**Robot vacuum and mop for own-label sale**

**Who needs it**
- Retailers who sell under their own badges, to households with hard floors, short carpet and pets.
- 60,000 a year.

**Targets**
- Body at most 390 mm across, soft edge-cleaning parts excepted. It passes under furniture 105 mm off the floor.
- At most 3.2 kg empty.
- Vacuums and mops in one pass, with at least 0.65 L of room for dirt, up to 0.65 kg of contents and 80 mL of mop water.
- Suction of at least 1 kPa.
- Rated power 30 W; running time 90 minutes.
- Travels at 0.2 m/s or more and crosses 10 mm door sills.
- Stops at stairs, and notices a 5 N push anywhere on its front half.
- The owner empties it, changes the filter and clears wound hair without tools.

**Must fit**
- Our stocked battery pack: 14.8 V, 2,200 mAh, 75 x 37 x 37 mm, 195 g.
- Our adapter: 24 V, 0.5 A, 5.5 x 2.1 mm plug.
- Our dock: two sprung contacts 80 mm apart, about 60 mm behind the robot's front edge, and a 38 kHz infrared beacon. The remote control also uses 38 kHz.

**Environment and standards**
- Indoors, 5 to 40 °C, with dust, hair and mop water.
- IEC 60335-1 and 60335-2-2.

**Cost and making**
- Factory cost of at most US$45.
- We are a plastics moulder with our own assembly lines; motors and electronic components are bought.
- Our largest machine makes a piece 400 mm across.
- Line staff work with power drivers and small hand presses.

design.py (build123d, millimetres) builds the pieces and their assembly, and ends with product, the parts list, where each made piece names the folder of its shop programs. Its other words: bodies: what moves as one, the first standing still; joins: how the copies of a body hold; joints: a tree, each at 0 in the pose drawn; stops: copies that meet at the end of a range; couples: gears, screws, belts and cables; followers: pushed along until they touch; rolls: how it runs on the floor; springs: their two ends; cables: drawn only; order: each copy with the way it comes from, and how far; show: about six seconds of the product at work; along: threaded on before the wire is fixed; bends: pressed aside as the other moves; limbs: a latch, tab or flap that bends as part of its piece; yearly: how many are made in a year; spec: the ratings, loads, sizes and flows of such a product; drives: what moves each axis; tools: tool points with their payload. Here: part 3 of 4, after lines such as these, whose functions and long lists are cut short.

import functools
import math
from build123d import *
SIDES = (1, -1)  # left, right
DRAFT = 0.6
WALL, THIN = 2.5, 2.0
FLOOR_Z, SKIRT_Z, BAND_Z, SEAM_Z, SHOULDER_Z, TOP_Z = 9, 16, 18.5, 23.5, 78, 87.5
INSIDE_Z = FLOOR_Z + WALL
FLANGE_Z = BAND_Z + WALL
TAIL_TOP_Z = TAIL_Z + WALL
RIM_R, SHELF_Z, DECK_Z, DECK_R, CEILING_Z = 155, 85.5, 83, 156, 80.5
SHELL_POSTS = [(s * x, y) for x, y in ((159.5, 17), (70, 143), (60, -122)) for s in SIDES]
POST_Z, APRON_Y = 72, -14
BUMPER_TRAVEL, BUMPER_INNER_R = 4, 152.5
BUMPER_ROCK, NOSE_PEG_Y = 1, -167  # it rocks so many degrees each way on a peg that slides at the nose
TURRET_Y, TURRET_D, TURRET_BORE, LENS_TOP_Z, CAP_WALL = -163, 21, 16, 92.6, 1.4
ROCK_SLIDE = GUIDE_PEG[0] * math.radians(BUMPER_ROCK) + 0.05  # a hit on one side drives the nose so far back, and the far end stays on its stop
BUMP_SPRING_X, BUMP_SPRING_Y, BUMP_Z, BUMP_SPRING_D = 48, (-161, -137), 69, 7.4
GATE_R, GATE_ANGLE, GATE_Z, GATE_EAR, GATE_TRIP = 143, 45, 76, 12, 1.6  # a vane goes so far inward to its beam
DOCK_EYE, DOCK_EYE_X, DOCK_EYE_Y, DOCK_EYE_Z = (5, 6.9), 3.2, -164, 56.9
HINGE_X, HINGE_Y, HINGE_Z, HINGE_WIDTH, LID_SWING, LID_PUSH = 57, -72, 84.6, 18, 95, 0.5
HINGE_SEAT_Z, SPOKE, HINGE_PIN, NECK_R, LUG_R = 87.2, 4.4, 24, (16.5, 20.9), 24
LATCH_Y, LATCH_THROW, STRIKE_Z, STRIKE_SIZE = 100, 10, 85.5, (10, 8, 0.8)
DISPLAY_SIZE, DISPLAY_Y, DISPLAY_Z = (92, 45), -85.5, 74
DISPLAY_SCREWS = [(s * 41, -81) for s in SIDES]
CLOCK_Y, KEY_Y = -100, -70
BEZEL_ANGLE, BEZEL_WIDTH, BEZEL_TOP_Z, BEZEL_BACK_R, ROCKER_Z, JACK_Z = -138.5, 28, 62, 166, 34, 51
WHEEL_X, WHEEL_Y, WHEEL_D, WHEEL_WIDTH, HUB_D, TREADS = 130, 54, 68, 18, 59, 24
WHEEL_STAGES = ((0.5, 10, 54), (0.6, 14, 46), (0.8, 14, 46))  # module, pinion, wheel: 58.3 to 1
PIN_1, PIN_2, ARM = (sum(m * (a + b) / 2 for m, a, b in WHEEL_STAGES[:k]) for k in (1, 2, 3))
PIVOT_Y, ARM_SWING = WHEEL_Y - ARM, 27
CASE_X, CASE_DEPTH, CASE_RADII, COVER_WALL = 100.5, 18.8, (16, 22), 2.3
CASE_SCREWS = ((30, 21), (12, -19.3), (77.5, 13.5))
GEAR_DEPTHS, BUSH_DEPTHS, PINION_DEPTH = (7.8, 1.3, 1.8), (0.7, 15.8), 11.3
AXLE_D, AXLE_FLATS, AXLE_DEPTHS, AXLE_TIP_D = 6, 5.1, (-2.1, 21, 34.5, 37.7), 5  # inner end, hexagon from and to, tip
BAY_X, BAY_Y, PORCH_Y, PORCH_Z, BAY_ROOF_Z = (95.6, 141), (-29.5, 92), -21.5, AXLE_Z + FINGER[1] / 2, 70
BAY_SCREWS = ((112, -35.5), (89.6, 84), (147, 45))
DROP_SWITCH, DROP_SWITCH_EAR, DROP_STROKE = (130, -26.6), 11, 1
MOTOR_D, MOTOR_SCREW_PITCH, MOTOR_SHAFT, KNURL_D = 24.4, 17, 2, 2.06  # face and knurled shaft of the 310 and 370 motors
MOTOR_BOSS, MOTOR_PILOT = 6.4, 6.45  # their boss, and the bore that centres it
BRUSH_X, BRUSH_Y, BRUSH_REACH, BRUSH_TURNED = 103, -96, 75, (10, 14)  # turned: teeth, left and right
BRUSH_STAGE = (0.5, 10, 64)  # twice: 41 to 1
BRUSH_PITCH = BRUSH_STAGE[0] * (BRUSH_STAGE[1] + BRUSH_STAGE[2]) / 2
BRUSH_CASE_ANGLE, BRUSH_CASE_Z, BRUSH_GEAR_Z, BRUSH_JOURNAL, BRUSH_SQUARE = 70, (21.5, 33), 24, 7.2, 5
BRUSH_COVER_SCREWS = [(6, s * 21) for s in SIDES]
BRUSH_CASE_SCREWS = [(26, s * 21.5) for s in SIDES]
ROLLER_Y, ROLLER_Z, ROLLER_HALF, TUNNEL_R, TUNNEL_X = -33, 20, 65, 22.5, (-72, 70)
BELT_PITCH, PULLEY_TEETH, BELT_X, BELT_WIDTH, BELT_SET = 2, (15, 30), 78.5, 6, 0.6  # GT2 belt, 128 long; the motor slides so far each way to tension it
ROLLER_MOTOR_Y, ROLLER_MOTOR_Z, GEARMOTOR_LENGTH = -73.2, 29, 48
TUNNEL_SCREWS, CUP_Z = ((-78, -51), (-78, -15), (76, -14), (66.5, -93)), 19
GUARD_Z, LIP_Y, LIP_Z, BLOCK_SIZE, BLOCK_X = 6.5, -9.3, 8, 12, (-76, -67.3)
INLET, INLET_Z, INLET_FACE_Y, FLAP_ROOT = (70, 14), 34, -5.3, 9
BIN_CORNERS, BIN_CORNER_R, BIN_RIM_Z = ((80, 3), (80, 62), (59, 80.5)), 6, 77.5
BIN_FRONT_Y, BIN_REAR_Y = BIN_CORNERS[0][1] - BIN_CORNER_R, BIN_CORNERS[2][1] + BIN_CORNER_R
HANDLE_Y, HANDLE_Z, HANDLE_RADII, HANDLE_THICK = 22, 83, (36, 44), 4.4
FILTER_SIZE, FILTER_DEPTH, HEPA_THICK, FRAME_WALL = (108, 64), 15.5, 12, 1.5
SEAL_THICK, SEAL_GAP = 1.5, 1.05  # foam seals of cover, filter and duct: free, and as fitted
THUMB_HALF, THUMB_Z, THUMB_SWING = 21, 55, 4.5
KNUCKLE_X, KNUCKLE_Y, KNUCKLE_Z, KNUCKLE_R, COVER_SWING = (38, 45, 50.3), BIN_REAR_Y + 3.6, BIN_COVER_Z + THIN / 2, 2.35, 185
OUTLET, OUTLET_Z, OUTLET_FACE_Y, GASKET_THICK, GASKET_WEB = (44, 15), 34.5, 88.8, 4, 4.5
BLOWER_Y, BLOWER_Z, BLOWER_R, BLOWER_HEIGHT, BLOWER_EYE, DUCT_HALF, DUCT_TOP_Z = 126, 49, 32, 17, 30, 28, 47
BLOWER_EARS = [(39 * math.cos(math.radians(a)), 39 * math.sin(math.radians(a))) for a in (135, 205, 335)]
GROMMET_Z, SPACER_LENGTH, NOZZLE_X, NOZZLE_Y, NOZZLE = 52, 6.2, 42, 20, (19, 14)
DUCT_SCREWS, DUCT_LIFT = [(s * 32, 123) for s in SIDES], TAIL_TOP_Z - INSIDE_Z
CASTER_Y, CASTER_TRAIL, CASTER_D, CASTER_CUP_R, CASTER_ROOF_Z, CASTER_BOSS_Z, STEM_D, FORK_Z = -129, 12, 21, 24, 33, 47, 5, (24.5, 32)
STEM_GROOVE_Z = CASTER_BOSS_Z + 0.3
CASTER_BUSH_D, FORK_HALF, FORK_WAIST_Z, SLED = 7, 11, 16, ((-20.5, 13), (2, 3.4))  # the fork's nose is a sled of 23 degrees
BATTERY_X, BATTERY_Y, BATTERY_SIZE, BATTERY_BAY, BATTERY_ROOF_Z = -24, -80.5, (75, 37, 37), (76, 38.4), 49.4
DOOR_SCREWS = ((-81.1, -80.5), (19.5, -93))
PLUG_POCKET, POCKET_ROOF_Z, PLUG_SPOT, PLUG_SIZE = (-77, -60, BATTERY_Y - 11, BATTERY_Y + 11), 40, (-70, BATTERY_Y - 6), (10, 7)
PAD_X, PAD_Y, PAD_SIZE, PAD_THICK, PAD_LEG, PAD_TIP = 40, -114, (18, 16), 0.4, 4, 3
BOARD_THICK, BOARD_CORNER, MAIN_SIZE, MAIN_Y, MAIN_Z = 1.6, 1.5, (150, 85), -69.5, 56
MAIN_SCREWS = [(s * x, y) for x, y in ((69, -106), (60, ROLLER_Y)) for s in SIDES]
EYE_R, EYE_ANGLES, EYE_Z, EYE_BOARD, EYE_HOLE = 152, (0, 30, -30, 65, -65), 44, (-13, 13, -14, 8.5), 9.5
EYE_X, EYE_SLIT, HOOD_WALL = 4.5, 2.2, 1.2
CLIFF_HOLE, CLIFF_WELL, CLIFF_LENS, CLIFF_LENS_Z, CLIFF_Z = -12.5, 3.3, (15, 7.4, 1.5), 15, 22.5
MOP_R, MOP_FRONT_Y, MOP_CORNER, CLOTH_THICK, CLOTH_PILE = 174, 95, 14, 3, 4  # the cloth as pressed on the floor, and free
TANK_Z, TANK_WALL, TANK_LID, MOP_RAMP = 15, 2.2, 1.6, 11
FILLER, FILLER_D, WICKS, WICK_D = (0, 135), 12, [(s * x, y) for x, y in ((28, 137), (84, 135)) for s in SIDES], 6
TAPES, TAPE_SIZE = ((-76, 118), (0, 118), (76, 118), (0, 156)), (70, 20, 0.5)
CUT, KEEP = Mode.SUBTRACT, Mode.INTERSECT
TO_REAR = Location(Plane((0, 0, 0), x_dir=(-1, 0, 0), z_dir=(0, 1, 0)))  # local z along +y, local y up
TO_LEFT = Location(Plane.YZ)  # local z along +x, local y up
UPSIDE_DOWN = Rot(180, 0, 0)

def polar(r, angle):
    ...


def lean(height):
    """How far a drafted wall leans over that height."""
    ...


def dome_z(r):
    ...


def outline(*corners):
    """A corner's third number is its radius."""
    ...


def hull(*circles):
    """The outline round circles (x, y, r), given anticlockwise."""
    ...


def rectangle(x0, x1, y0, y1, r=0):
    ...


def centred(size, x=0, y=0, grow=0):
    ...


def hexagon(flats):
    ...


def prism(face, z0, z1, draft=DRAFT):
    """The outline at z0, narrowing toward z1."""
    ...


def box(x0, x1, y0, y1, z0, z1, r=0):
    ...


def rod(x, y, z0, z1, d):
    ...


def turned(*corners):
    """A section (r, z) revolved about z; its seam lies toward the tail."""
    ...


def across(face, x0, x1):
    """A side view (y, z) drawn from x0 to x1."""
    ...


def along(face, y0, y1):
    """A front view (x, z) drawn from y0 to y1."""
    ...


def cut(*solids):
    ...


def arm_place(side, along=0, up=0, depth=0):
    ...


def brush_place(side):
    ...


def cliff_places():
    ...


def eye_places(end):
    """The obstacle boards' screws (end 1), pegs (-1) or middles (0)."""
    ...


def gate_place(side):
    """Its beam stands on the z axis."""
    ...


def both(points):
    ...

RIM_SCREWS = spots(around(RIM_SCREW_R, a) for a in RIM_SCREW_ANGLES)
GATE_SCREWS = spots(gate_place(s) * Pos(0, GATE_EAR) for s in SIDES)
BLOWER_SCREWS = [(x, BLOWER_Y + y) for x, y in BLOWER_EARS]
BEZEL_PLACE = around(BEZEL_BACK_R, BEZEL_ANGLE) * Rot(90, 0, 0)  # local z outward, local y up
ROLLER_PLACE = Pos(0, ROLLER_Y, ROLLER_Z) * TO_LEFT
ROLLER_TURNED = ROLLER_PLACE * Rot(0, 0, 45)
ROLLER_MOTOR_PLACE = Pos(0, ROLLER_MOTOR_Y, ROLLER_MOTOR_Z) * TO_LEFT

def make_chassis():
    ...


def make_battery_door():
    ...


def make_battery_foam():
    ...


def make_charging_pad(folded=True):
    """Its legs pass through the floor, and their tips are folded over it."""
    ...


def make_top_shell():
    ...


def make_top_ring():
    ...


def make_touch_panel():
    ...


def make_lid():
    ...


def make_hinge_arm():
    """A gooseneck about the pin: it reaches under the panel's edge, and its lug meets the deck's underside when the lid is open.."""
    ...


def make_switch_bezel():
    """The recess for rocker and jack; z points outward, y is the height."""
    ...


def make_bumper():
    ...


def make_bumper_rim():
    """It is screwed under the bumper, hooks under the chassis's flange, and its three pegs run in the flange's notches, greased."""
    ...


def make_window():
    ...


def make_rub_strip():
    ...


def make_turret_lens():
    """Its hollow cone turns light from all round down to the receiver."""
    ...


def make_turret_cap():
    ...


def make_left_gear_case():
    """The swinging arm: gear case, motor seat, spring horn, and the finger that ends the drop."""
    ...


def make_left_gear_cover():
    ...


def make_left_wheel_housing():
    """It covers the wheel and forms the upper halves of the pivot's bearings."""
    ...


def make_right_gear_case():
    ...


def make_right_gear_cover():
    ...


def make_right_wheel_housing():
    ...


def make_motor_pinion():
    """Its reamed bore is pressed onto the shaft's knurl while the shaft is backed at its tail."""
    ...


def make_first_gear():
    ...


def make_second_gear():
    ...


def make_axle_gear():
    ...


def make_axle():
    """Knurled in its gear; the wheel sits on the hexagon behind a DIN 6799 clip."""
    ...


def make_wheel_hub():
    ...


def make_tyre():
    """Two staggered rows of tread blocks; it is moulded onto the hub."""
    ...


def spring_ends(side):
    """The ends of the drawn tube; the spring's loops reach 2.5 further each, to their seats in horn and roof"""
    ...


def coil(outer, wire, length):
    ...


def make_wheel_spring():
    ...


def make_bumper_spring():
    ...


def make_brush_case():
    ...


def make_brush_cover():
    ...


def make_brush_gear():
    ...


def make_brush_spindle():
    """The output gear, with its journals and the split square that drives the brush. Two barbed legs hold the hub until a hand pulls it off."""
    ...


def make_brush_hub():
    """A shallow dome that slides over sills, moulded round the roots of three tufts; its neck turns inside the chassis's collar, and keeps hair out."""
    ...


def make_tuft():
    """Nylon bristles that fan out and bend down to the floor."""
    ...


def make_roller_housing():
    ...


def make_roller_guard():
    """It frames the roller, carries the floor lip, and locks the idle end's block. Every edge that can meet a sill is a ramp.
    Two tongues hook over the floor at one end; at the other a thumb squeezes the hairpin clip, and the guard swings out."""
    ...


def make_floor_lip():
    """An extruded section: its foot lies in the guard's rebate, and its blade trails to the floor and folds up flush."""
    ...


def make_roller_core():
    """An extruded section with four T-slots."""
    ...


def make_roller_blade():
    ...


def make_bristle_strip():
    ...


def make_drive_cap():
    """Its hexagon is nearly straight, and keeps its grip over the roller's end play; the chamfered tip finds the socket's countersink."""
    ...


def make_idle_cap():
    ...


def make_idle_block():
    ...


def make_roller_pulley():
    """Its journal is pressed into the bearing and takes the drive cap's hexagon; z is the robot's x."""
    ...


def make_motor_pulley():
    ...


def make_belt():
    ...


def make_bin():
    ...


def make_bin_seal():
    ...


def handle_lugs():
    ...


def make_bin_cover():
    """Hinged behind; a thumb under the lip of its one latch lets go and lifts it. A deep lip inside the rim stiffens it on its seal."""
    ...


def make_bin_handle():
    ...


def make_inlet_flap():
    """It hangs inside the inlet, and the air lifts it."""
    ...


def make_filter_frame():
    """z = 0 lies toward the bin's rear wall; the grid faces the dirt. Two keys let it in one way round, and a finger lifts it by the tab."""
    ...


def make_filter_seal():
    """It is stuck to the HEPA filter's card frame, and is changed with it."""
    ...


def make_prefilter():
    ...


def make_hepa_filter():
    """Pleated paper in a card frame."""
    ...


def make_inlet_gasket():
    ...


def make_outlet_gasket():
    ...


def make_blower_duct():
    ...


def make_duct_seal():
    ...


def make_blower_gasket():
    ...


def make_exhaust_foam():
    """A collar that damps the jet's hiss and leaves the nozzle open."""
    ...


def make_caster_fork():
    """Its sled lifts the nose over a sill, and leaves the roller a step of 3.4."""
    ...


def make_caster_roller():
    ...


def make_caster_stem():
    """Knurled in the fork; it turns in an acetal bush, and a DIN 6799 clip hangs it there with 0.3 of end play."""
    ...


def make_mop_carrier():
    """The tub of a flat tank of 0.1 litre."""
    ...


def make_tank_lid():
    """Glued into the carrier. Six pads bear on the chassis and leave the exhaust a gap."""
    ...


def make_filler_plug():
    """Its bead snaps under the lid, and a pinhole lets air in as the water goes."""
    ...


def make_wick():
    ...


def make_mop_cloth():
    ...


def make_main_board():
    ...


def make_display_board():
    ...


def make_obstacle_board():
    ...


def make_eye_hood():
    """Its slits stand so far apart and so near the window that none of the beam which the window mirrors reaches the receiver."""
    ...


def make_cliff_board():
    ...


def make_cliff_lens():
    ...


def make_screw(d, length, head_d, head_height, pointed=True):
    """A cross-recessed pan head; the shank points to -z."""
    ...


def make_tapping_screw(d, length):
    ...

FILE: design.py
def make_dowel(d, length):
    with BuildPart() as part:
        Cylinder(d / 2, length, align=(Align.CENTER, Align.CENTER, Align.MIN))
        chamfer(part.edges().filter_by(GeomType.CIRCLE), d / 10)
    return part.part


def make_clip(groove, outside, thick):
    with BuildPart() as part:
        with BuildSketch():
            Circle(outside / 2)
            Circle(groove / 2, mode=CUT)
            add(rectangle(0, outside, -0.43 * groove, 0.43 * groove), mode=CUT)
        extrude(amount=thick)
    return part.part


def make_ring(bore, outside, width):
    return coil(outside, (outside - bore) / 2, width)


def make_bush():
    """6 x 9 x 4, flanged; z = 0 is under the flange."""
    with BuildPart() as part:
        add(turned((3.02, 1), (5.5, 1), (5.5, 0), (4.5, 0), (4.5, -2.7), (4.2, -3), (3.02, -3)))
    return part.part


def make_caster_bush():
    """5 x 7 x 15, flanged; z = 0 is the flange's thrust face."""
    bore, r, length = STEM_D / 2 + 0.03, CASTER_BUSH_D / 2, CASTER_BOSS_Z - FORK_Z[1]
    with BuildPart() as part:
        add(turned((bore + 0.3, 0), (5.5, 0), (5.5, 1), (r, 1), (r, length - 0.4), (r - 0.3, length), (bore, length), (bore, 0.3)))
    return part.part


def make_motor(length, screw, shaft=MOTOR_SHAFT, d=MOTOR_D, boss=MOTOR_BOSS, encoder=False):
    """The face is z = 0, and the can lies below it."""
    with BuildPart() as part:
        add(rod(0, 0, -length, 0, d))
        fillet(part.edges().filter_by(GeomType.CIRCLE), 0.6)
        add([rod(0, 0, 0, 1.6, boss), rod(0, 0, -length - 1.5, -length, 6.4)])
        if encoder:
            add([rod(0, 0, -length - 2.6, -length - 1, d - 2), rod(0, 0, -length - 6, -length, 14)])
        else:
            add([box(*centred((0.5, 2.5), s * 9), -length - 3, -length) for s in SIDES])
        cut(rod(0, 0, -length + 2, 2, shaft + 0.06), *[rod(0, s * MOTOR_SCREW_PITCH / 2, -3.5, 0, screw) for s in SIDES])
    return part.part


def make_motor_shaft(length, proud, d=MOTOR_SHAFT, flat=0):
    with BuildPart() as part:
        add(rod(0, 0, 2.1 - length, proud, d))
        chamfer(part.edges().sort_by(Axis.Z)[-1], 0.2)
        if flat:
            cut(box(d / 2 - 0.5, d, -d, d, proud - flat, proud))
        else:
            add(rod(0, 0, proud - 5.5, proud - 0.5, KNURL_D))
            groove = prism(outline((d / 2 - 0.05, 0), polar(d / 2 + 0.1, -14), polar(d / 2 + 0.1, 14)), proud - 5.5, proud - 0.5, 0)
            cut(*[Rot(0, 0, 30 * k) * groove for k in range(12)])
    return part.part


def make_blower():
    """The eye is in its underside, z = 0; the motor and its driver stand on top."""
    ear_z = GROMMET_Z + 2 - BLOWER_Z
    with BuildPart() as part:
        add([rod(0, 0, 0, BLOWER_HEIGHT, 2 * BLOWER_R), box(0, NOZZLE_X, NOZZLE_Y - 11, NOZZLE_Y + 11, 0, BLOWER_HEIGHT), rod(0, 0, BLOWER_HEIGHT, BLOWER_HEIGHT + 11, 30)])
        add([prism(hull((x, y, 5.5), (0.7 * x, 0.7 * y, 5.5)), ear_z, ear_z + 2, 0) for x, y in BLOWER_EARS])
        cut(rod(0, 0, 1.5, BLOWER_HEIGHT - 1.5, 2 * BLOWER_R - 3), box(0, NOZZLE_X, NOZZLE_Y - NOZZLE[0] / 2, NOZZLE_Y + NOZZLE[0] / 2, 1.5, 1.5 + NOZZLE[1]), rod(0, 0, 0, 2, BLOWER_EYE),
            rod(0, 0, 2, BLOWER_HEIGHT + 9, 3.06), *[rod(x, y, 0, BLOWER_HEIGHT, 6.6) for x, y in BLOWER_EARS])
    return part.part


def make_impeller():
    back = BLOWER_HEIGHT - 3.2
    with BuildPart() as part:
        add([rod(0, 0, back, back + 1.2, 56), rod(0, 0, back - 5, back, 8), rod(0, 0, back, BLOWER_HEIGHT + 8.9, 3)])
        with BuildSketch(Plane.XY.offset(back)):
            with PolarLocations(0, 9):
                add(outline((13, 0), (20, 7), (23.5, 14.5), (22.6, 15), (19.1, 7.6), (12.4, 0.8)))
        extrude(amount=2.2 - back)
    return part.part


def make_grommet():
    with BuildPart() as part:
        add(turned((2.2, 0), (4.5, 0), (4.5, 2), (3.3, 2), (3.3, 4), (4.5, 4), (4.5, 6), (2.2, 6)))
    return part.part


def make_spacer():
    """The screw clamps it solid, and its flange squeezes the grommet."""
    with BuildPart() as part:
        add(turned((1.4, 0), (2.2, 0), (2.2, SPACER_LENGTH - 0.5), (4.25, SPACER_LENGTH - 0.5), (4.25, SPACER_LENGTH), (1.4, SPACER_LENGTH)))
    return part.part


def make_battery_socket():
    """Its flange lies on z = 0, two barbs spring out under the pocket's roof, and two windows take the plug's latches."""
    with BuildPart() as part:
        add([box(*centred(PLUG_SIZE), -6, 4), box(*centred(PLUG_SIZE, grow=1), 0, 1)])
        add([along(outline((s * 4.9, -2.05), (s * 5.6, -2.05), (s * 4.9, -5.5)), -2, 2) for s in SIDES])
        cut(box(*centred(PLUG_SIZE, grow=-0.9), -6, 0), box(*centred((3.4, 9)), -4.05, -2))
    return part.part


def make_battery_plug():
    with BuildPart() as part:
        add([box(*centred(PLUG_SIZE, grow=-1), -6, 0), box(*centred(PLUG_SIZE), -11, -6)])
        add([across(outline((s * 2.4, -4), (s * 3, -4), (s * 2.4, -2.2)), -1.5, 1.5) for s in SIDES])
    return part.part


def make_battery():
    """Four 18650 cells, two by two, sleeved with their protection board."""
    length, width, height = BATTERY_SIZE
    with BuildPart() as part:
        extrude(TO_LEFT * rectangle(-width / 2, width / 2, 0, height, 9.2), length / 2, both=True)
        fillet([edge for end in part.faces().filter_by(Axis.X) for edge in end.edges()], 1.5)
    return part.part


def make_drop_switch():
    """Its plunger points down through z = 0."""
    with BuildPart() as part:
        add([box(*centred((12.8, 5.8)), 0, 6.5), prism(hull((-DROP_SWITCH_EAR, 0, 2.6), (0, 0, 2.6)), 5, 6.5, 0)] + [box(*centred((0.9, 0.4), s * 5), 6.5, 9.5) for s in SIDES])
        cut(rod(-DROP_SWITCH_EAR, 0, 5, 6.5, 2.4), rod(0, 0, 0, 3.5 + DROP_STROKE, 2.3))
    return part.part


def make_drop_plunger():
    with BuildPart() as part:
        add(rod(0, 0, -THIN - DROP_STROKE, 3.4, 2.2))
        fillet(part.edges().sort_by(Axis.Z)[0], 0.8)
    return part.part


def make_optical_gate():
    """It hangs from z = 0; its slot lies level and opens toward -y, and the beam crosses it on the z axis."""
    middle = BUMP_Z - GATE_Z
    with BuildPart() as part:
        add([box(-3, 3, -2.5, 8, 2 * middle, 0), prism(hull((0, 6, 2.8), (0, GATE_EAR, 2.8)), -1.6, 0, 0)])
        cut(box(-4, 4, -3, 5, middle - 2.5, middle + 2.5), rod(0, GATE_EAR, -2, 0, 2.4))
    return part.part


def make_dock_receiver():
    """It looks along -z."""
    with BuildPart() as part:
        add([box(*centred(DOCK_EYE), 0, 3), rod(0, 0, -1.8, 0, 4)])
        fillet(part.edges().sort_by(Axis.Z)[0], 1.5)
    return part.part


def make_receiver():
    with BuildPart() as part:
        add([rod(0, 0, -2.2, 0, 7.9), box(-3, 3, -2, 2, -5, -2.2)])
    return part.part


def make_latch():
    """Its flange lies on z = 0, and two barbs spring out under the collar."""
    with BuildPart() as part:
        add([box(*centred((10, 7)), -16.3, 0), box(*centred((13, 9)), 0, 0.8)])
        add([Rot(90, 0, 0) * prism(outline((s * 4.9, -6.05), (s * 5.6, -6.05), (s * 4.9, -10)), -2, 2, 0) for s in SIDES])
        cut(box(*centred((6.1, 4.6)), -15.4, 1))
    return part.part


def make_latch_slider():
    with BuildPart() as part:
        add(box(*centred((6, 4.5)), -13.3, STRIKE_Z - DECK_Z))
    return part.part


def make_strike_plate():
    with BuildPart() as part:
        extrude(rectangle(*centred(STRIKE_SIZE), 1), STRIKE_SIZE[2])
    return part.part


def make_rocker():
    with BuildPart() as part:
        add([box(*centred((19, 12.7)), -11, 0), box(*centred((21, 15)), 0, 2)] + [box(*centred((0.8, 4.8), s * 3.5), -17.1, -11) for s in SIDES])
        add(Rot(90, 0, 0) * prism(outline((-8.3, 2), (8.3, 2), (8.3, 5.1), (0, 3.1), (-8.3, 3.1)), -5, 5, 0))
        add([Rot(90, 0, 0) * prism(outline((s * 9.4, -2.05), (s * 10.1, -2.05), (s * 9.4, -7)), -2.5, 2.5, 0) for s in SIDES])
    return part.part


def make_jack():
    with BuildPart() as part:
        add([rod(0, 0, 0, 2, 10), rod(0, 0, -8, 0, 8), rod(0, 0, -13, -8, 6.5)])
        cut(turned((1, 2), (2.85, 2), (2.85, -7), (1, -7)))
    return part.part


def make_jack_nut():
    with BuildPart() as part:
        extrude(hexagon(13), 4)
        cut(rod(0, 0, 0, 4, 8))
    return part.part


def make_tape():
    with BuildPart() as part:
        extrude(rectangle(*centred(TAPE_SIZE)), TAPE_SIZE[2])
    return part.part


# ---------------------------------------------------------------- assembly
def from_above(points, z):
    return [Pos(x, y, z) for x, y in points]


def from_below(points, z):
    return [Pos(x, y, z) * UPSIDE_DOWN for x, y in points]


def brush_hub_place(side):
    """The brush stands a whole number of its gear's teeth from the gear case."""
    return brush_place(side) * Rot(0, 0, -BRUSH_TURNED[side < 0] * 360 / BRUSH_STAGE[2])


def wheel_place(side):
    return arm_place(side, ARM, 0, WHEEL_X - CASE_X)


FILTER_Z = INSIDE_Z + THIN + FILTER_SIZE[1] / 2
FILTER_PLACE = Pos(0, BIN_REAR_Y - THIN - SEAL_GAP - lean(BIN_RIM_Z - FILTER_Z), FILTER_Z) * Rot(90 - DRAFT, 0, 0)
FLAP_PLACE = Pos(0, BIN_FRONT_Y + THIN + lean(BIN_RIM_Z - INLET_Z), INLET_Z) * Rot(90 + DRAFT, 0, 0) * Pos(0, 0, -0.5)
BRUSH_MOTOR = Pos(2 * BRUSH_PITCH, 0, BRUSH_CASE_Z[1] + THIN) * UPSIDE_DOWN
CASTER_AXLE = Pos(0, CASTER_Y + CASTER_TRAIL, CASTER_D / 2) * TO_LEFT
WHEEL_MOTOR_LENGTH, BRUSH_MOTOR_LENGTH, SHAFT_PROUD = 30.8, 18.5, 8
DISPLAY_TOP_Z = DISPLAY_Z + BOARD_THICK

if __name__ == "__main__":
    small_screw, cover_screw, screw, long_screw, shell_screw = (make_tapping_screw(*size) for size in ((2.2, 6.5), (2.2, 8), (2.6, 8), (2.6, 12), (2.9, 9.5)))
    m2_screw, m3_screw = make_screw(2, 4, 4, 1.6, False), make_screw(3, 5, 5.6, 2.4, False)
    pad, cliff_lens, cliff_board, obstacle_board, gate = make_charging_pad(), make_cliff_lens(), make_cliff_board(), make_obstacle_board(), make_optical_gate()
    hinge_arm, hinge_pin, handle_pin, bumper_spring, wheel_spring = make_hinge_arm(), make_dowel(2, HINGE_PIN), make_dowel(2, 8), make_bumper_spring(), make_wheel_spring()
    wheel_motor, wheel_shaft = make_motor(WHEEL_MOTOR_LENGTH, 3, encoder=True), make_motor_shaft(WHEEL_MOTOR_LENGTH, SHAFT_PROUD)
    brush_motor, brush_shaft = make_motor(BRUSH_MOTOR_LENGTH, 2), make_motor_shaft(BRUSH_MOTOR_LENGTH, SHAFT_PROUD)
    pinion, first_gear, second_gear, axle_gear, axle = make_motor_pinion(), make_first_gear(), make_second_gear(), make_axle_gear(), make_axle()
    gear_pin, bush, hub, tyre, clip = make_dowel(3, 20), make_bush(), make_wheel_hub(), make_tyre(), make_clip(4, 9, 0.7)
    drop_switch, plunger, grommet, spacer, tape = make_drop_switch(), make_drop_plunger(), make_grommet(), make_spacer(), make_tape()
    brush_case, brush_cover, brush_gear, brush_pin = make_brush_case(), make_brush_cover(), make_brush_gear(), make_dowel(2, 14)
    spindle, brush_hub, tuft, blade, bristles = make_brush_spindle(), make_brush_hub(), make_tuft(), make_roller_blade(), make_bristle_strip()
    hood, dock_receiver, cover_pin, wick = make_eye_hood(), make_dock_receiver(), make_dowel(2, 12), make_wick()
    assembly = Compound(children=[
        Pos() * make_chassis(),  # Chassis-1
        Pos() * make_top_shell(),  # Top shell-1
        *[at * shell_screw for at in from_below(SHELL_POSTS, POST_Z - WALL)],  # Shell screw
        Pos() * make_top_ring(),  # Top ring-1
        Pos() * make_touch_panel(),  # Touch panel-1
        Pos() * make_lid(),  # Lid-1
        *[Pos(s * HINGE_X, HINGE_Y, HINGE_Z) * TO_LEFT * hinge_arm for s in SIDES],  # Hinge arm
        *[Pos(s * HINGE_X - HINGE_PIN / 2, HINGE_Y, HINGE_Z) * TO_LEFT * hinge_pin for s in SIDES],  # Hinge pin
        Pos(0, LATCH_Y, DECK_Z) * make_latch(),  # Push latch-1
        Pos(0, LATCH_Y, DECK_Z) * make_latch_slider(),  # Latch slider-1
        Pos(0, LATCH_Y, STRIKE_Z) * make_strike_plate(),  # Strike plate-1
        BEZEL_PLACE * make_switch_bezel(),  # Switch bezel-1
        BEZEL_PLACE * Pos(0, ROCKER_Z, THIN) * make_rocker(),  # Rocker switch-1
        BEZEL_PLACE * Pos(0, JACK_Z, THIN) * make_jack(),  # Charging jack-1
        BEZEL_PLACE * Pos(0, JACK_Z, -4) * make_jack_nut(),  # Jack nut-1

        Pos() * make_bumper(),  # Bumper-1
        Pos() * make_bumper_rim(),  # Bumper rim-1
        *[at * cover_screw for at in from_below(RIM_SCREWS, SEAM_Z - 2)],  # Rim screw
        Pos() * make_window(),  # Window-1
        Pos() * make_rub_strip(),  # Rub strip-1
        Pos(0, TURRET_Y, TOP_Z) * make_turret_lens(),  # Turret lens-1
        Pos(0, TURRET_Y, LENS_TOP_Z) * make_turret_cap(),  # Turret cap-1
        Pos(0, TURRET_Y, TOP_Z - 0.5) * make_receiver(),  # Infrared receiver-1
        *[Pos(s * DOCK_EYE_X, DOCK_EYE_Y, DOCK_EYE_Z) * TO_REAR * dock_receiver for s in SIDES],  # Dock receiver
        *[Pos(s * BUMP_SPRING_X, BUMP_SPRING_Y[0], BUMP_Z) * TO_REAR * bumper_spring for s in SIDES],  # Bumper spring
        *[gate_place(s) * Pos(0, 0, GATE_Z) * gate for s in SIDES],  # Optical gate
        *[at * small_screw for at in from_below(GATE_SCREWS, GATE_Z - 1.6)],  # Gate screw

        arm_place(1) * make_left_gear_case(),  # Left gear case-1
        arm_place(-1) * make_right_gear_case(),  # Right gear case-1
        arm_place(1) * make_left_gear_cover(),  # Left gear cover-1
        arm_place(-1) * make_right_gear_cover(),  # Right gear cover-1
        *[arm_place(s, x, y, -COVER_WALL) * UPSIDE_DOWN * cover_screw for s in SIDES for x, y in CASE_SCREWS],  # Gear cover screw
        *[arm_place(s, depth=CASE_DEPTH) * UPSIDE_DOWN * wheel_motor for s in SIDES],  # Wheel motor
        *[arm_place(s, depth=CASE_DEPTH) * UPSIDE_DOWN * wheel_shaft for s in SIDES],  # Wheel motor shaft
        *[arm_place(s, 0, k * MOTOR_SCREW_PITCH / 2, CASE_DEPTH - THIN) * UPSIDE_DOWN * m3_screw for s in SIDES for k in SIDES],  # Wheel motor screw
        *[arm_place(s, depth=PINION_DEPTH) * pinion for s in SIDES],  # Motor pinion
        *[arm_place(s, along, 0, CASE_DEPTH - 20) * gear_pin for s in SIDES for along in (PIN_1, PIN_2)],  # Gear pin
        *[arm_place(s, PIN_1, 0, GEAR_DEPTHS[0]) * first_gear for s in SIDES],  # First gear
        *[arm_place(s, PIN_2, 0, GEAR_DEPTHS[1]) * second_gear for s in SIDES],  # Second gear
        *[arm_place(s, ARM, 0, GEAR_DEPTHS[2]) * axle_gear for s in SIDES],  # Axle gear
        *[arm_place(s, ARM) * axle for s in SIDES],  # Axle
        *[arm_place(s, ARM, 0, depth) * Rot(turn, 0, 0) * bush for s in SIDES for depth, turn in zip(BUSH_DEPTHS, (0, 180))],  # Axle bush
        *[wheel_place(s) * hub for s in SIDES],  # Wheel hub
        *[wheel_place(s) * tyre for s in SIDES],  # Tyre
        *[arm_place(s, ARM, 0, AXLE_DEPTHS[2] + 0.12) * clip for s in SIDES],  # Axle clip
        Pos() * make_left_wheel_housing(),  # Left wheel housing-1
        Pos() * make_right_wheel_housing(),  # Right wheel housing-1
        *[at * screw for at in from_above(both(BAY_SCREWS), FLANGE_Z + WALL)],  # Housing screw
        *[Location(Plane(a, z_dir=b - a)) * wheel_spring for a, b in map(spring_ends, SIDES)],  # Wheel spring
        *[at * Rot(0, 0, turn) * drop_switch for at, turn in zip(from_above(both([DROP_SWITCH]), PORCH_Z + THIN), (0, 180))],  # Drop switch
        *[at * plunger for at in from_above(both([DROP_SWITCH]), PORCH_Z + THIN)],  # Drop switch plunger
        *[at * small_screw for at in from_above(both([(DROP_SWITCH[0] - DROP_SWITCH_EAR, DROP_SWITCH[1])]), PORCH_Z + THIN + 6.5)],  # Drop switch screw

        *[brush_place(s) * brush_case for s in SIDES],  # Brush case
        *[brush_place(s) * Pos(0, 0, BRUSH_CASE_Z[1]) * brush_cover for s in SIDES],  # Brush cover
        *[brush_place(s) * at * small_screw for s in SIDES for at in from_above(BRUSH_COVER_SCREWS, BRUSH_CASE_Z[1] + THIN)],  # Brush cover screw
        *[brush_place(s) * at * screw for s in SIDES for at in from_above(BRUSH_CASE_SCREWS, BRUSH_CASE_Z[1])],  # Brush case screw
        *[brush_place(s) * BRUSH_MOTOR * brush_motor for s in SIDES],  # Brush motor
        *[brush_place(s) * BRUSH_MOTOR * brush_shaft for s in SIDES],  # Brush motor shaft
        *[brush_place(s) * BRUSH_MOTOR * Pos(0, k * MOTOR_SCREW_PITCH / 2, THIN) * m2_screw for s in SIDES for k in SIDES],  # Brush motor screw
        *[brush_place(s) * BRUSH_MOTOR * Pos(0, 0, CASE_DEPTH - PINION_DEPTH - 5) * pinion for s in SIDES],  # Motor pinion
        *[brush_place(s) * Pos(BRUSH_PITCH, 0, BRUSH_CASE_Z[0] - 1.5) * brush_pin for s in SIDES],  # Brush gear pin
        *[brush_place(s) * Pos(BRUSH_PITCH, 0, BRUSH_GEAR_Z) * brush_gear for s in SIDES],  # Brush gear
        *[brush_hub_place(s) * spindle for s in SIDES],  # Brush spindle
        *[brush_hub_place(s) * brush_hub for s in SIDES],  # Brush hub
        *[brush_hub_place(s) * Rot(0, 0, 120 * k) * tuft for s in SIDES for k in range(3)],  # Tuft

        Pos() * make_roller_housing(),  # Roller housing-1
        *[at * screw for at in from_above(TUNNEL_SCREWS, CUP_Z + THIN)],  # Tunnel screw
        ROLLER_MOTOR_PLACE * Pos(0, 0, TUNNEL_X[1]) * make_motor(GEARMOTOR_LENGTH, 3, 4, 25, 7),  # Roller motor-1
        ROLLER_MOTOR_PLACE * Pos(0, 0, TUNNEL_X[1]) * make_motor_shaft(GEARMOTOR_LENGTH, 15, 4, 10),  # Roller motor shaft-1
        *[ROLLER_MOTOR_PLACE * Pos(0, k * MOTOR_SCREW_PITCH / 2, TUNNEL_X[1] + THIN) * m3_screw for k in SIDES],  # Roller motor screw
        ROLLER_MOTOR_PLACE * make_motor_pulley(),  # Motor pulley-1
        ROLLER_PLACE * Pos(0, 0, TUNNEL_X[1] + THIN) * make_ring(13.3, 19, 5),  # Bearing outer ring-1
        ROLLER_PLACE * Pos(0, 0, TUNNEL_X[1] + THIN) * make_ring(10, 12.9, 5),  # Bearing inner ring-1
        ROLLER_TURNED * make_roller_pulley(),  # Roller pulley-1
        ROLLER_PLACE * Pos(0, 0, BELT_X) * make_belt(),  # Belt-1
        ROLLER_TURNED * make_roller_core(),  # Roller core-1
        *[ROLLER_TURNED * Rot(0, 0, a) * blade for a in (0, 180)],  # Roller blade
        *[ROLLER_TURNED * Rot(0, 0, a) * bristles for a in (90, 270)],  # Bristle strip
        ROLLER_TURNED * Pos(0, 0, ROLLER_HALF) * make_drive_cap(),  # Drive cap-1
        ROLLER_TURNED * Pos(0, 0, -ROLLER_HALF) * UPSIDE_DOWN * make_idle_cap(),  # Idle cap-1
        ROLLER_PLACE * Pos(0, 0, BLOCK_X[0]) * make_idle_block(),  # Idle block-1
        Pos() * make_roller_guard(),  # Roller guard-1
        TO_LEFT * make_floor_lip(),  # Floor lip-1
        TO_REAR * Pos(0, INLET_Z, INLET_FACE_Y) * make_inlet_gasket(),  # Inlet gasket-1

        Pos() * make_bin(),  # Bin-1
        FLAP_PLACE * make_inlet_flap(),  # Inlet flap-1
        FILTER_PLACE * make_filter_frame(),  # Filter frame-1
        FILTER_PLACE * Pos(0, 0, -SEAL_THICK) * make_filter_seal(),  # Filter seal-1
        FILTER_PLACE * Pos(0, 0, FILTER_DEPTH - FRAME_WALL - 2) * make_prefilter(),  # Prefilter-1
        FILTER_PLACE * Pos(0, 0, FILTER_DEPTH - FRAME_WALL - 2 - HEPA_THICK) * make_hepa_filter(),  # HEPA filter-1
        Pos(0, 0, BIN_RIM_Z) * make_bin_seal(),  # Bin seal-1
        Pos() * make_bin_cover(),  # Bin cover-1
        *[Pos(s * KNUCKLE_X[2], KNUCKLE_Y, KNUCKLE_Z) * Rot(0, -s * 90, 0) * cover_pin for s in SIDES],  # Cover pin
        Pos(0, HANDLE_Y, HANDLE_Z) * make_bin_handle(),  # Bin handle-1
        *[Pos(x + s * 1.5, HANDLE_Y, HANDLE_Z) * Rot(0, -s * 90, 0) * handle_pin for s, x in zip(SIDES, handle_lugs())],  # Handle pin
        Pos() * make_blower_duct(),  # Blower duct-1
        Pos(0, 0, TAIL_TOP_Z) * make_duct_seal(),  # Duct seal-1
        *[at * screw for at in from_above(DUCT_SCREWS, CUP_Z + DUCT_LIFT + THIN)],  # Duct screw
        TO_REAR * Pos(0, OUTLET_Z, OUTLET_FACE_Y - GASKET_THICK) * make_outlet_gasket(),  # Outlet gasket-1
        Pos(0, BLOWER_Y, DUCT_TOP_Z) * make_blower_gasket(),  # Blower gasket-1
        Pos(0, BLOWER_Y, BLOWER_Z) * make_blower(),  # Blower-1
        Pos(0, BLOWER_Y, BLOWER_Z) * make_impeller(),  # Impeller-1
        Pos(NOZZLE_X, BLOWER_Y + NOZZLE_Y, BLOWER_Z + BLOWER_HEIGHT / 2) * TO_LEFT * make_exhaust_foam(),  # Exhaust foam-1
        *[at * grommet for at in from_above(BLOWER_SCREWS, GROMMET_Z)],  # Grommet
        *[at * spacer for at in from_above(BLOWER_SCREWS, GROMMET_Z)],  # Blower spacer
        *[at * long_screw for at in from_above(BLOWER_SCREWS, GROMMET_Z + SPACER_LENGTH)],  # Blower screw

        Pos(0, CASTER_Y) * make_caster_fork(),  # Caster fork-1

        Pos(0, CASTER_Y) * make_caster_stem(),  # Caster stem-1
        Pos(0, CASTER_Y, FORK_Z[1]) * make_caster_bush(),  # Caster bush-1
        Pos(0, CASTER_Y, STEM_GROOVE_Z + 0.02) * clip,  # Caster clip-1
        CASTER_AXLE * make_caster_roller(),  # Caster roller-1
        CASTER_AXLE * Pos(0, 0, -11) * make_dowel(3, 22),  # Caster pin-1

        Pos(BATTERY_X, BATTERY_Y, FLOOR_Z + THIN) * make_battery(),  # Battery-1
        Pos(*PLUG_SPOT, POCKET_ROOF_Z + THIN) * make_battery_socket(),  # Battery socket-1
        Pos(*PLUG_SPOT, POCKET_ROOF_Z + THIN) * make_battery_plug(),  # Battery plug-1
        Pos(BATTERY_X + 6, BATTERY_Y, BATTERY_ROOF_Z - 2) * make_battery_foam(),  # Battery foam-1
        Pos(0, 0, FLOOR_Z) * make_battery_door(),  # Battery door-1
        *[at * small_screw for at in from_below(DOOR_SCREWS, FLOOR_Z + 0.8)],  # Door screw
        *[Pos(s * PAD_X, PAD_Y, FLOOR_Z - PAD_THICK) * pad for s in SIDES],  # Charging pad
        Pos(0, MAIN_Y, MAIN_Z) * make_main_board(),  # Main board-1
        *[at * screw for at in from_above(MAIN_SCREWS, MAIN_Z + BOARD_THICK)],  # Board screw
        Pos(0, DISPLAY_Y, DISPLAY_Z) * make_display_board(),  # Display board-1
        Pos(0, KEY_Y, DISPLAY_TOP_Z) * coil(9, 0.5, dome_z(KEY_Y - 4.5) - THIN - DISPLAY_TOP_Z),  # Touch spring-1
        *[at * small_screw for at in from_below(DISPLAY_SCREWS, DISPLAY_Z)],  # Display screw
        *[at * Pos(0, 0, EYE_Z) * obstacle_board for at in eye_places(0)],  # Obstacle board
        *[at * Pos(0, 0, EYE_Z + BOARD_THICK) * hood for at in eye_places(0)],  # Eye hood
        *[at * Pos(0, 0, EYE_Z + BOARD_THICK + HOOD_WALL) * cover_screw for at in eye_places(1)],  # Obstacle screw
        *[at * Pos(0, 0, CLIFF_LENS_Z - CLIFF_LENS[2]) * cliff_lens for at in cliff_places()],  # Cliff lens
        *[at * Pos(0, 0, CLIFF_Z) * cliff_board for at in cliff_places()],  # Cliff board
        *[at * Pos(CLIFF_HOLE, 0, CLIFF_Z + BOARD_THICK) * small_screw for at in cliff_places()],  # Cliff screw

        Pos() * make_mop_carrier(),  # Mop carrier-1
        Pos() * make_tank_lid(),  # Tank lid-1
        Pos(*FILLER, TANK_Z) * make_filler_plug(),  # Filler plug-1
        *[at * wick for at in from_above(WICKS, CLOTH_THICK)],  # Wick
        *[at * tape for at in from_above(TAPES, CLOTH_THICK + TAPE_SIZE[2])],  # Hook tape
        *[at * tape for at in from_above(TAPES, CLOTH_THICK)],  # Loop tape
        Pos() * make_mop_cloth(),  # Mop cloth-1
    ])


# ---------------------------------------------------------------- product
def copies(name, count, side=None):
    """A piece's copies; with side, the half of them on that side."""
    names = [f"{name}-{k + 1}" for k in range(count)]
    return names if side is None else names[:count // 2] if side > 0 else names[count // 2:]


def one(name, side):
    return copies(name, 2, side)[0]


def made(material, finish, *names, **more):
    return {name: {"folder": name.lower().replace(" ", "_"), "material": material, "finish": finish, **more} for name in names}


def bought(what, *names, **more):
    return {name: {"bought": what, **more} for name in names}


def face_threads(d, pitch):
    return [{"male": False, "d": d, "pitch": pitch, "from": [0, s * MOTOR_SCREW_PITCH / 2, 0], "to": [0, s * MOTOR_SCREW_PITCH / 2, -3.5]} for s in SIDES]


def put(names, way, travel=30, **more):
    return {"put": [names] if isinstance(names, str) else names, "from": list(way), "travel": travel, **more}


def group(name, first, *steps):
    return {"group": name, "steps": [{"put": [first] if isinstance(first, str) else first}, *steps]}


def hinge(name, on, at, axis, **more):
    return {"name": name, "type": "hinge", "on": on, "moves": name, "at": list(at), "axis": list(axis), **more}


def slide(name, on, at, axis, travel, **more):
    return {"name": name, "type": "slide", "on": on, "moves": name, "at": list(at), "axis": list(axis), "range": [0, travel], **more}


UP, DOWN, LEFT, RIGHT, FRONT, REAR = (0, 0, 1), (0, 0, -1), (1, 0, 0), (-1, 0, 0), (0, -1, 0), (0, 1, 0)
OUTWARD = (*polar(1, BEZEL_ANGLE - 90), 0)
HAND = {1: "left", -1: "right"}
SHELL_BLACK, MATT_BLACK = "#262425 plastic", "#1c1c1c plastic"
WHEEL_MOTOR = "DC motor 370, 12 V 4400 rpm 4.5 mN m, 1.1 A stall, with Hall encoder and knurled shaft"
BRUSH_MOTOR_NAME = "DC motor 310, 12 V 6000 rpm 1 mN m, 0.4 A stall, with knurled shaft"
ROLLER_MOTOR = "gear motor 25GA-370, 4.4 to 1, 12 V 2200 rpm 6 W, 2 A stall, D shaft 4 x 15"
BLOWER = "brushless blower motor 14.8 V 15 W 15000 rpm 1.2 kPa with driver"
LATCH = "magnetic push-push latch, holds 3 N, trips at 1 mm, throws 10 mm"

pieces = {
    **made("ABS", SHELL_BLACK, "Top shell", "Bumper", "Turret cap"),
    **made("ABS", "#2b2c2e plastic", "Top ring", "Lid"),
    **made("ABS", MATT_BLACK, "Chassis", "Bumper rim", "Switch bezel", "Hinge arm", "Battery door", "Left gear case", "Right gear case", "Left gear cover", "Right gear cover",
           "Left wheel housing", "Right wheel housing", "Wheel hub", "Brush case", "Brush cover", "Roller housing", "Roller guard", "Roller core", "Blower duct", "Mop carrier", "Tank lid", "Eye hood"),
    **made("ABS", "clear", "Bin", "Bin cover"),  # the clear grade, MABS
    **made("ABS", "#8d949b plastic", "Filter frame", "Bin handle"),
    **made("PC", "#2b2c2e plastic", "Touch panel"),
    **made("PC", "#2a2b2b plastic", "Window", "Cliff lens"),  # the grade that passes only infrared
    **made("PC", "clear", "Turret lens"),
    **made("acetal (POM)", "white plastic", "First gear", "Axle gear", "Brush spindle", "Roller pulley", "Motor pulley", "Drive cap", "Idle cap"),
    **made("acetal (POM)", MATT_BLACK, "Caster roller"),
    **made("PA6", "#e4dcc4 plastic", "Second gear", "Brush gear", "Idle block"),
    **made("PA6", MATT_BLACK, "Brush hub", "Caster fork"),
    **made("TPE", "black rubber", "Tyre"),
    **made("TPE", "#8d949b plastic", "Roller blade"),
    **made("rubber EPDM", "#221e1c plastic", "Rub strip"),
    **made("rubber EPDM", "black rubber", "Floor lip", "Inlet flap"),
    **made("silicone", "#8d949b plastic", "Filler plug"),
    **made("foam", "dark grey plastic", "Bin seal", "Filter seal", "Duct seal", "Inlet gasket", "Outlet gasket", "Blower gasket", "Exhaust foam", "Battery foam", "Prefilter"),
    **bought("microfibre mop cloth with its loop tapes sewn on", "Mop cloth", material="fabric", finish="#77797c plastic", grams=10),
    **made("brass C360", "brass", "Motor pinion"),
    **made("brass C260", "nickel", "Charging pad", set=True),
    **made("cold-heading steel C10C", "nickel", "Axle", "Caster stem"),
    **made("spring steel", "steel", "Wheel spring", "Bumper spring"),
    **made("FR4", "green plastic", "Main board", "Display board", "Obstacle board", "Cliff board"),  # by a board maker, who also solders on the touch key's spring
    **bought("TAPPING 2.2x6.5", "Gate screw", "Drop switch screw", "Brush cover screw", "Door screw", "Display screw", "Cliff screw"),
    **bought("TAPPING 2.2x8", "Gear cover screw", "Rim screw", "Obstacle screw"),
    **bought("TAPPING 2.6x8", "Housing screw", "Brush case screw", "Tunnel screw", "Duct screw", "Board screw"),
    **bought("TAPPING 2.6x12", "Blower screw"),
    **bought("TAPPING 2.9x9.5", "Shell screw"),
    # The motors' screws are bought with a locking patch, which their standard names leave out
    **bought("ISO7045 M3x5", "Wheel motor screw", "Roller motor screw"),
    **bought("ISO7045 M2x4", "Brush motor screw"),
    **bought("centre-grooved pin ISO 8742, 2 x 24", "Hinge pin", material="steel", finish="steel", grams=0.6),
    **bought("end-grooved pin ISO 8741, 2 x 8", "Handle pin", material="stainless steel 304", finish="steel", grams=0.2),
    **bought("end-grooved pin ISO 8741, 2 x 12", "Cover pin", material="stainless steel 304", finish="steel", grams=0.3),
    **bought("end-grooved pin ISO 8741, 3 x 22", "Caster pin", material="steel", finish="steel", grams=1.2),
    **bought("ISO2338 2x14", "Brush gear pin"), **bought("ISO2338 3x20", "Gear pin"),
    **bought("DIN6799 4", "Axle clip", "Caster clip"),
    **bought("flanged acetal plain bush 5 x 7 x 15", "Caster bush", material="acetal (POM)", finish="white plastic", grams=0.5),
    **bought("BEARING 6800", "Bearing outer ring", "Bearing inner ring"),
    **bought("flanged sintered bush 6 x 9 x 4", "Axle bush", material="sintered bronze", finish="bronze", grams=1.3),
    **bought(WHEEL_MOTOR, "Wheel motor", material="steel", finish="zinc steel", grams=62, threads=face_threads(3, 0.5)),
    **bought(WHEEL_MOTOR, "Wheel motor shaft", material="steel", finish="steel"),
    **bought(BRUSH_MOTOR_NAME, "Brush motor", material="steel", finish="zinc steel", grams=30, threads=face_threads(2, 0.4)),
    **bought(BRUSH_MOTOR_NAME, "Brush motor shaft", material="steel", finish="steel"),
    **bought(ROLLER_MOTOR, "Roller motor", material="steel", finish="zinc steel", grams=90, threads=face_threads(3, 0.5)),
    **bought(ROLLER_MOTOR, "Roller motor shaft", material="steel", finish="steel"),
    **bought(BLOWER, "Blower", material="ABS", finish=MATT_BLACK, grams=130),
    **bought(BLOWER, "Impeller", material="PC", finish="white plastic", grams=12),
    **bought("GT2 timing belt 128 x 6", "Belt", material="rubber", finish="black rubber", grams=1.2),
    **bought("rubber grommet 9 x 6", "Grommet", material="rubber", finish="black rubber", grams=0.3),
    **bought("flanged grommet spacer 2.8 x 4.4 x 6.2", "Blower spacer", material="brass", finish="brass", grams=0.7),
    **bought("3-way locking socket, 3.0 pitch, 8.5 A, snap-in", "Battery socket", material="PA6", finish="white plastic", grams=1),
    **bought("3-way locking plug, 3.0 pitch, 8.5 A", "Battery plug", material="PA6", finish="white plastic", grams=0.7),
    # The tufts sweep past the roller's ends, which bend them aside
    **bought("nylon bristle tuft", "Tuft", material="PA6", finish="#1d1814 plastic", grams=0.6, flexible=True),
    **bought("nylon strip brush 130 long", "Bristle strip", material="PA6", finish="white plastic", grams=3, flexible=True),
    **bought("felt wick 6 x 6", "Wick", material="felt", finish="white plastic", grams=0.05),
    **bought("HEPA filter 105 x 61 x 12", "HEPA filter", material="paper", finish="white plastic", grams=16),
    **bought("hook-and-loop tape 20 x 70", "Hook tape", "Loop tape", material="fabric", finish=MATT_BLACK, grams=0.5),
    **bought("lithium-ion battery pack 4S 18650, 14.8 V 2200 mAh, with protection board and thermistor", "Battery", material="PVC", finish="blue plastic", grams=195),
    **bought("detector microswitch 30 V 0.1 A", "Drop switch", material="PA6", finish=MATT_BLACK, grams=1),
    **bought("detector microswitch 30 V 0.1 A", "Drop switch plunger", material="acetal (POM)", finish="red plastic", grams=0.1),
    **bought("slotted optical switch 3.3 V", "Optical gate", material="PC", finish=MATT_BLACK, grams=1),
    **bought("infrared receiver 38 kHz 3.3 V", "Infrared receiver", material="PC", finish=MATT_BLACK, grams=0.5),
    **bought("side-looking infrared receiver TSOP38238, 38 kHz 3.3 V", "Dock receiver", material="PC", finish=MATT_BLACK, grams=0.3),
    **bought("touch-key spring 9 x 15 free", "Touch spring", material="spring steel", finish="nickel", grams=0.3, flexible=True),
    **bought(LATCH, "Push latch", material="PA6", finish=MATT_BLACK, grams=1.5),
    **bought(LATCH, "Latch slider", material="acetal (POM)", finish=MATT_BLACK, grams=0.8),
    **bought("self-adhesive steel strike plate 10 x 8", "Strike plate", material="steel", finish="zinc steel", grams=0.5),
    **bought("rocker switch 19 x 13, 10 A, snap-in", "Rocker switch", material="PA6", finish=MATT_BLACK, grams=4),
    **bought("JACK 5.5x2.1", "Charging jack"), **bought("ISO4035 M8x1", "Jack nut"),
}

bodies = {
    "frame": ["Chassis-1"],
    "bumper": ["Bumper-1", "Bumper rim-1", "Window-1", "Rub strip-1", "Turret lens-1", "Turret cap-1", "Infrared receiver-1", *copies("Dock receiver", 2), *copies("Rim screw", 6)],
    "lid": ["Lid-1", "Strike plate-1", *copies("Hinge arm", 2), *copies("Hinge pin", 2)],
    "latch": ["Latch slider-1"],
    "bin": ["Bin-1", "Inlet flap-1", "Filter frame-1", "Filter seal-1", "Prefilter-1", "HEPA filter-1"],
    "bin cover": ["Bin cover-1", "Bin seal-1", *copies("Cover pin", 2), *copies("Handle pin", 2)],
    "handle": ["Bin handle-1"],
    "roller": ["Roller core-1", *copies("Roller blade", 2), *copies("Bristle strip", 2), "Drive cap-1", "Idle cap-1", "Roller pulley-1", "Bearing inner ring-1"],
    "roller motor": ["Roller motor shaft-1", "Motor pulley-1"],
    "fan": ["Impeller-1"],
    "caster": ["Caster fork-1", "Caster stem-1", "Caster clip-1", "Caster pin-1"],
    "caster roller": ["Caster roller-1"],
}
joints = [
    slide("bumper", "frame", (0, NOSE_PEG_Y, BAND_Z), REAR, BUMPER_TRAVEL, type="turn-slide", about=list(UP),
          range={"slide": [0, BUMPER_TRAVEL], "turn": [-BUMPER_ROCK, BUMPER_ROCK]}, after={"bumper.slide": ROCK_SLIDE}),
    hinge("lid", "frame", (0, HINGE_Y, HINGE_Z), LEFT, range=[-LID_PUSH, LID_SWING], holds_by=["Latch slider-1", "Strike plate-1"]),
    slide("latch", "frame", (0, LATCH_Y, STRIKE_Z), DOWN, 2, range=[-LATCH_THROW, 2]),
    slide("bin", "frame", (0, HANDLE_Y, BIN_RIM_Z), UP, 80, comes_out=True, after={"lid": LID_SWING}, holds_by="hand"),
    hinge("bin cover", "bin", (0, KNUCKLE_Y, KNUCKLE_Z), RIGHT, range=[0, COVER_SWING], after={"lid": LID_SWING, "bin": 80, "bin latch": THUMB_SWING}, holds_by="hand"),
    hinge("handle", "bin cover", (0, HANDLE_Y, HANDLE_Z), LEFT, range=[0, 90], after={"lid": LID_SWING}, holds_by="hand"),
    hinge("roller", "frame", ROLLER_PLACE.position, LEFT),
    hinge("roller motor", "frame", ROLLER_MOTOR_PLACE.position, LEFT),
    hinge("fan", "frame", (0, BLOWER_Y, BLOWER_Z), DOWN),
    hinge("caster", "frame", (0, CASTER_Y, CASTER_ROOF_Z), UP),
    hinge("caster roller", "caster", CASTER_AXLE.position, LEFT),
]
stops = [
    {"joint": "bumper.slide", "at": 0, "between": ["Bumper rim-1", "Chassis-1"]}, {"joint": "bumper.slide", "at": BUMPER_TRAVEL, "between": ["Bumper-1", "Chassis-1"]},
    {"joint": "lid", "at": -LID_PUSH, "between": ["Lid-1", "Top shell-1"]}, {"joint": "lid", "at": LID_SWING, "between": ["Hinge arm-1", "Top shell-1"]},
    {"joint": "bin", "at": 0, "between": ["Bin-1", "Chassis-1"]}, *[{"joint": "handle", "at": at, "between": ["Bin handle-1", "Bin cover-1"]} for at in (0, 90)],
    *[{"joint": "bin cover", "at": at, "between": ["Bin cover-1", "Bin-1"]} for at in (0, COVER_SWING)],
]
couples = [{"follows": "roller motor", "drive": "roller", "between": ["Motor pulley-1", "Roller pulley-1"], "belt": "Belt-1"}]
followers = [{"joint": "latch", "between": ["Latch slider-1", "Strike plate-1"], "toward": -1}]
drives = [
    {"joint": "roller", "by": ["Roller motor-1", "Roller motor shaft-1"], "rated": 0.045, "peak": 0.15, "speed": 6600},
    {"joint": "fan", "by": ["Blower-1", "Impeller-1"], "rated": 0.007, "peak": 0.015, "speed": 90000},
]
springs = [{"copy": one("Bumper spring", s), "from": ["bumper", [s * BUMP_SPRING_X, BUMP_SPRING_Y[0], BUMP_Z]], "to": ["frame", [s * BUMP_SPRING_X, BUMP_SPRING_Y[1], BUMP_Z]]} for s in SIDES]
joins = [
    ["Top ring-1", "Top shell-1", "glue"], ["Touch panel-1", "Top shell-1", "glue"], ["Push latch-1", "Top shell-1", "snap"], ["Rocker switch-1", "Switch bezel-1", "snap"],
    ["Window-1", "Bumper-1", "glue"], ["Rub strip-1", "Bumper-1", "glue"], ["Turret lens-1", "Bumper-1", "glue"], ["Turret cap-1", "Turret lens-1", "glue"],
    ["Strike plate-1", "Lid-1", "glue"], ["Infrared receiver-1", "Turret lens-1", "glue"], ["Touch spring-1", "Display board-1", "solder"], ["Battery foam-1", "Chassis-1", "glue"],
    # These are push fits: a shoulder and the chassis's keeper trap bearing and pulley, a flat or hexagon carries the torque
    ["Bearing outer ring-1", "Roller housing-1", "press"], ["Roller pulley-1", "Bearing inner ring-1", "press"], ["Motor pulley-1", "Roller motor shaft-1", "press"],
    ["Drive cap-1", "Roller core-1", "press"], ["Idle cap-1", "Roller core-1", "press"], ["Floor lip-1", "Roller guard-1", "glue"],
    ["Inlet gasket-1", "Roller housing-1", "glue"], ["Outlet gasket-1", "Blower duct-1", "glue"], ["Blower gasket-1", "Blower duct-1", "glue"], ["Exhaust foam-1", "Blower-1", "glue"],
    ["Filter seal-1", "HEPA filter-1", "glue"], ["Duct seal-1", "Blower duct-1", "glue"], ["Bin seal-1", "Bin cover-1", "glue"],
    ["Battery socket-1", "Chassis-1", "snap"], ["Battery plug-1", "Battery socket-1", "snap"],
    ["Inlet flap-1", "Bin-1", "glue"], ["HEPA filter-1", "Filter frame-1", "press"], ["Caster bush-1", "Chassis-1", "press"], ["Caster stem-1", "Caster fork-1", "press"], ["Caster pin-1", "Caster fork-1", "press"],
    ["Tank lid-1", "Mop carrier-1", "glue"],
    ["Tank lid-1", "Chassis-1", "snap"], ["Filler plug-1", "Tank lid-1", "snap"], *[[wick, "Mop carrier-1", "press"] for wick in copies("Wick", 4)],
    *[[tape, "Mop carrier-1", "glue"] for tape in copies("Hook tape", 4)], *[[tape, "Mop cloth-1", "sew"] for tape in copies("Loop tape", 4)],
    ["Roller guard-1", "Chassis-1", "snap"], *[[lens, "Chassis-1", "glue"] for lens in copies("Cliff lens", 4)],
]
modules = []
for side, hand in HAND.items():
    case, cover, housing = (f"{hand.title()} {piece}-1" for piece in ("gear case", "gear cover", "wheel housing"))
    arm, wheel, brush, outboard, inboard = f"{hand} arm", f"{hand} wheel", f"{hand} brush", (side, 0, 0), (-side, 0, 0)
    own = functools.partial(one, side=side)
    wheel_pinion, brush_pinion = (copies("Motor pinion", 4)[k + (side < 0)] for k in (0, 2))
    pins, bushes, tufts = copies("Gear pin", 4, side), copies("Axle bush", 4, side), copies("Tuft", 6, side)
    bodies |= {
        arm: [case, cover, own("Wheel motor"), *pins, *bushes, *copies("Gear cover screw", 6, side), *copies("Wheel motor screw", 4, side)],
        wheel: [own("Tyre"), own("Wheel hub"), own("Axle"), own("Axle gear"), own("Axle clip")],
        f"{hand} second gear": [own("Second gear")], f"{hand} first gear": [own("First gear")], f"{hand} wheel rotor": [own("Wheel motor shaft"), wheel_pinion],
        f"{hand} drop switch": [own("Drop switch plunger")],
        brush: [own("Brush hub"), own("Brush spindle"), *tufts],
        f"{hand} brush gear": [own("Brush gear")], f"{hand} brush rotor": [own("Brush motor shaft"), brush_pinion],
    }
    joints += [hinge(arm, "frame", arm_place(side).position, RIGHT, range=[0, ARM_SWING], holds_by="load", lifted=True), hinge(wheel, arm, wheel_place(side).position, LEFT),
               *[hinge(f"{hand} {name}", arm, arm_place(side, along).position, LEFT) for name, along in (("second gear", PIN_2), ("first gear", PIN_1), ("wheel rotor", 0))],
               slide(f"{hand} drop switch", "frame", (side * DROP_SWITCH[0], DROP_SWITCH[1], PORCH_Z), UP, DROP_STROKE),
               *[hinge(brush + name, "frame", (brush_place(side) * Pos(k * BRUSH_PITCH, 0, BRUSH_GEAR_Z)).position, UP) for k, name in enumerate(("", " gear", " rotor"))]]
    stops += [{"joint": arm, "at": 0, "between": [case, housing]}, {"joint": arm, "at": ARM_SWING, "between": [case, housing]}]
    train = (wheel, own("Axle gear")), (f"{hand} second gear", own("Second gear")), (f"{hand} first gear", own("First gear")), (f"{hand} wheel rotor", wheel_pinion)
    brush_train = (brush, own("Brush spindle")), (f"{brush} gear", own("Brush gear")), (f"{brush} rotor", brush_pinion)
    for gears, stages in ((train, WHEEL_STAGES[::-1]), (brush_train, [BRUSH_STAGE] * 2)):
        couples += [{"follows": b[0], "drive": a[0], "ratio": -stage[2] / stage[1], "between": [b[1], a[1]]} for a, b, stage in zip(gears, gears[1:], stages)]
    followers += [{"joint": f"{hand} drop switch", "between": [own("Drop switch plunger"), case], "toward": -1}]
    drives += [{"joint": wheel, "by": [own("Wheel motor"), own("Wheel motor shaft")], "rated": 0.2, "peak": 0.5, "speed": 450},
               {"joint": brush, "by": [own("Brush motor"), own("Brush motor shaft")], "rated": 0.033, "peak": 0.1, "speed": 880}]
    springs += [{"copy": own("Wheel spring"), "from": [arm, list(spring_ends(side)[0])], "to": ["frame", list(spring_ends(side)[1])]}]
    joins += [[bushes[0], cover, "press"], [bushes[1], case, "press"],  # pushed in, and trapped by their flanges beside the axle gear
              [wheel_pinion, own("Wheel motor shaft"), "press"], [brush_pinion, own("Brush motor shaft"), "press"], [own("Axle gear"), own("Axle"), "press"],
              [own("Tyre"), own("Wheel hub"), "overmould"],
              [own("Hinge arm"), "Lid-1", "glue"],
              [own("Charging pad"), "Chassis-1", "stake"],  # its two tabs are folded over
              [own("Hinge pin"), own("Hinge arm"), "press"], [own("Handle pin"), "Bin cover-1", "press"], *[[own("Brush hub"), tuft, "overmould"] for tuft in tufts],
              [own("Cover pin"), "Bin cover-1", "press"], [own("Dock receiver"), "Bumper-1", "glue"],
              [own("Brush hub"), own("Brush spindle"), "snap"]]
    modules += [
        group(f"{hand} axle", own("Axle"), put(own("Axle gear"), inboard)),
        group(f"{hand} cover", cover, put(bushes[0], outboard)),
        group(f"{hand} tyre", own("Wheel hub"), put(own("Tyre"), outboard)),
        group(f"{hand} drive", case, put([*pins, bushes[1]], inboard), put([own("Wheel motor"), own("Wheel motor shaft")], outboard, 45), put(copies("Wheel motor screw", 4, side), inboard),
              put(wheel_pinion, inboard), put(own("First gear"), inboard), put(own("Second gear"), inboard), put(f"@{hand} axle", inboard, 45), put(f"@{hand} cover", inboard),
              put(copies("Gear cover screw", 6, side), inboard), put(f"@{hand} tyre", outboard), put(own("Axle clip"), (0, -side, 0), 8)),
        group(f"{hand} housing", housing, put([own("Drop switch"), own("Drop switch plunger")], UP, 40), put(own("Drop switch screw"), UP, 40)),
        group(f"{hand} brush cover", own("Brush cover"), put([own("Brush motor"), own("Brush motor shaft")], UP), put(copies("Brush motor screw", 4, side), DOWN), put(brush_pinion, DOWN)),
        group(f"{hand} brush drive", own("Brush case"), put([own("Brush gear pin"), own("Brush spindle")], UP), put(own("Brush gear"), UP), put(f"@{hand} brush cover", UP),
              put(copies("Brush cover screw", 4, side), UP)),
        group(f"{hand} side brush", tufts, put(own("Brush hub"), UP)),
    ]

order = [
    *modules,
    group("caster set", "Caster fork-1", put("Caster stem-1", DOWN, 45), put("Caster roller-1", DOWN), put("Caster pin-1", LEFT)),
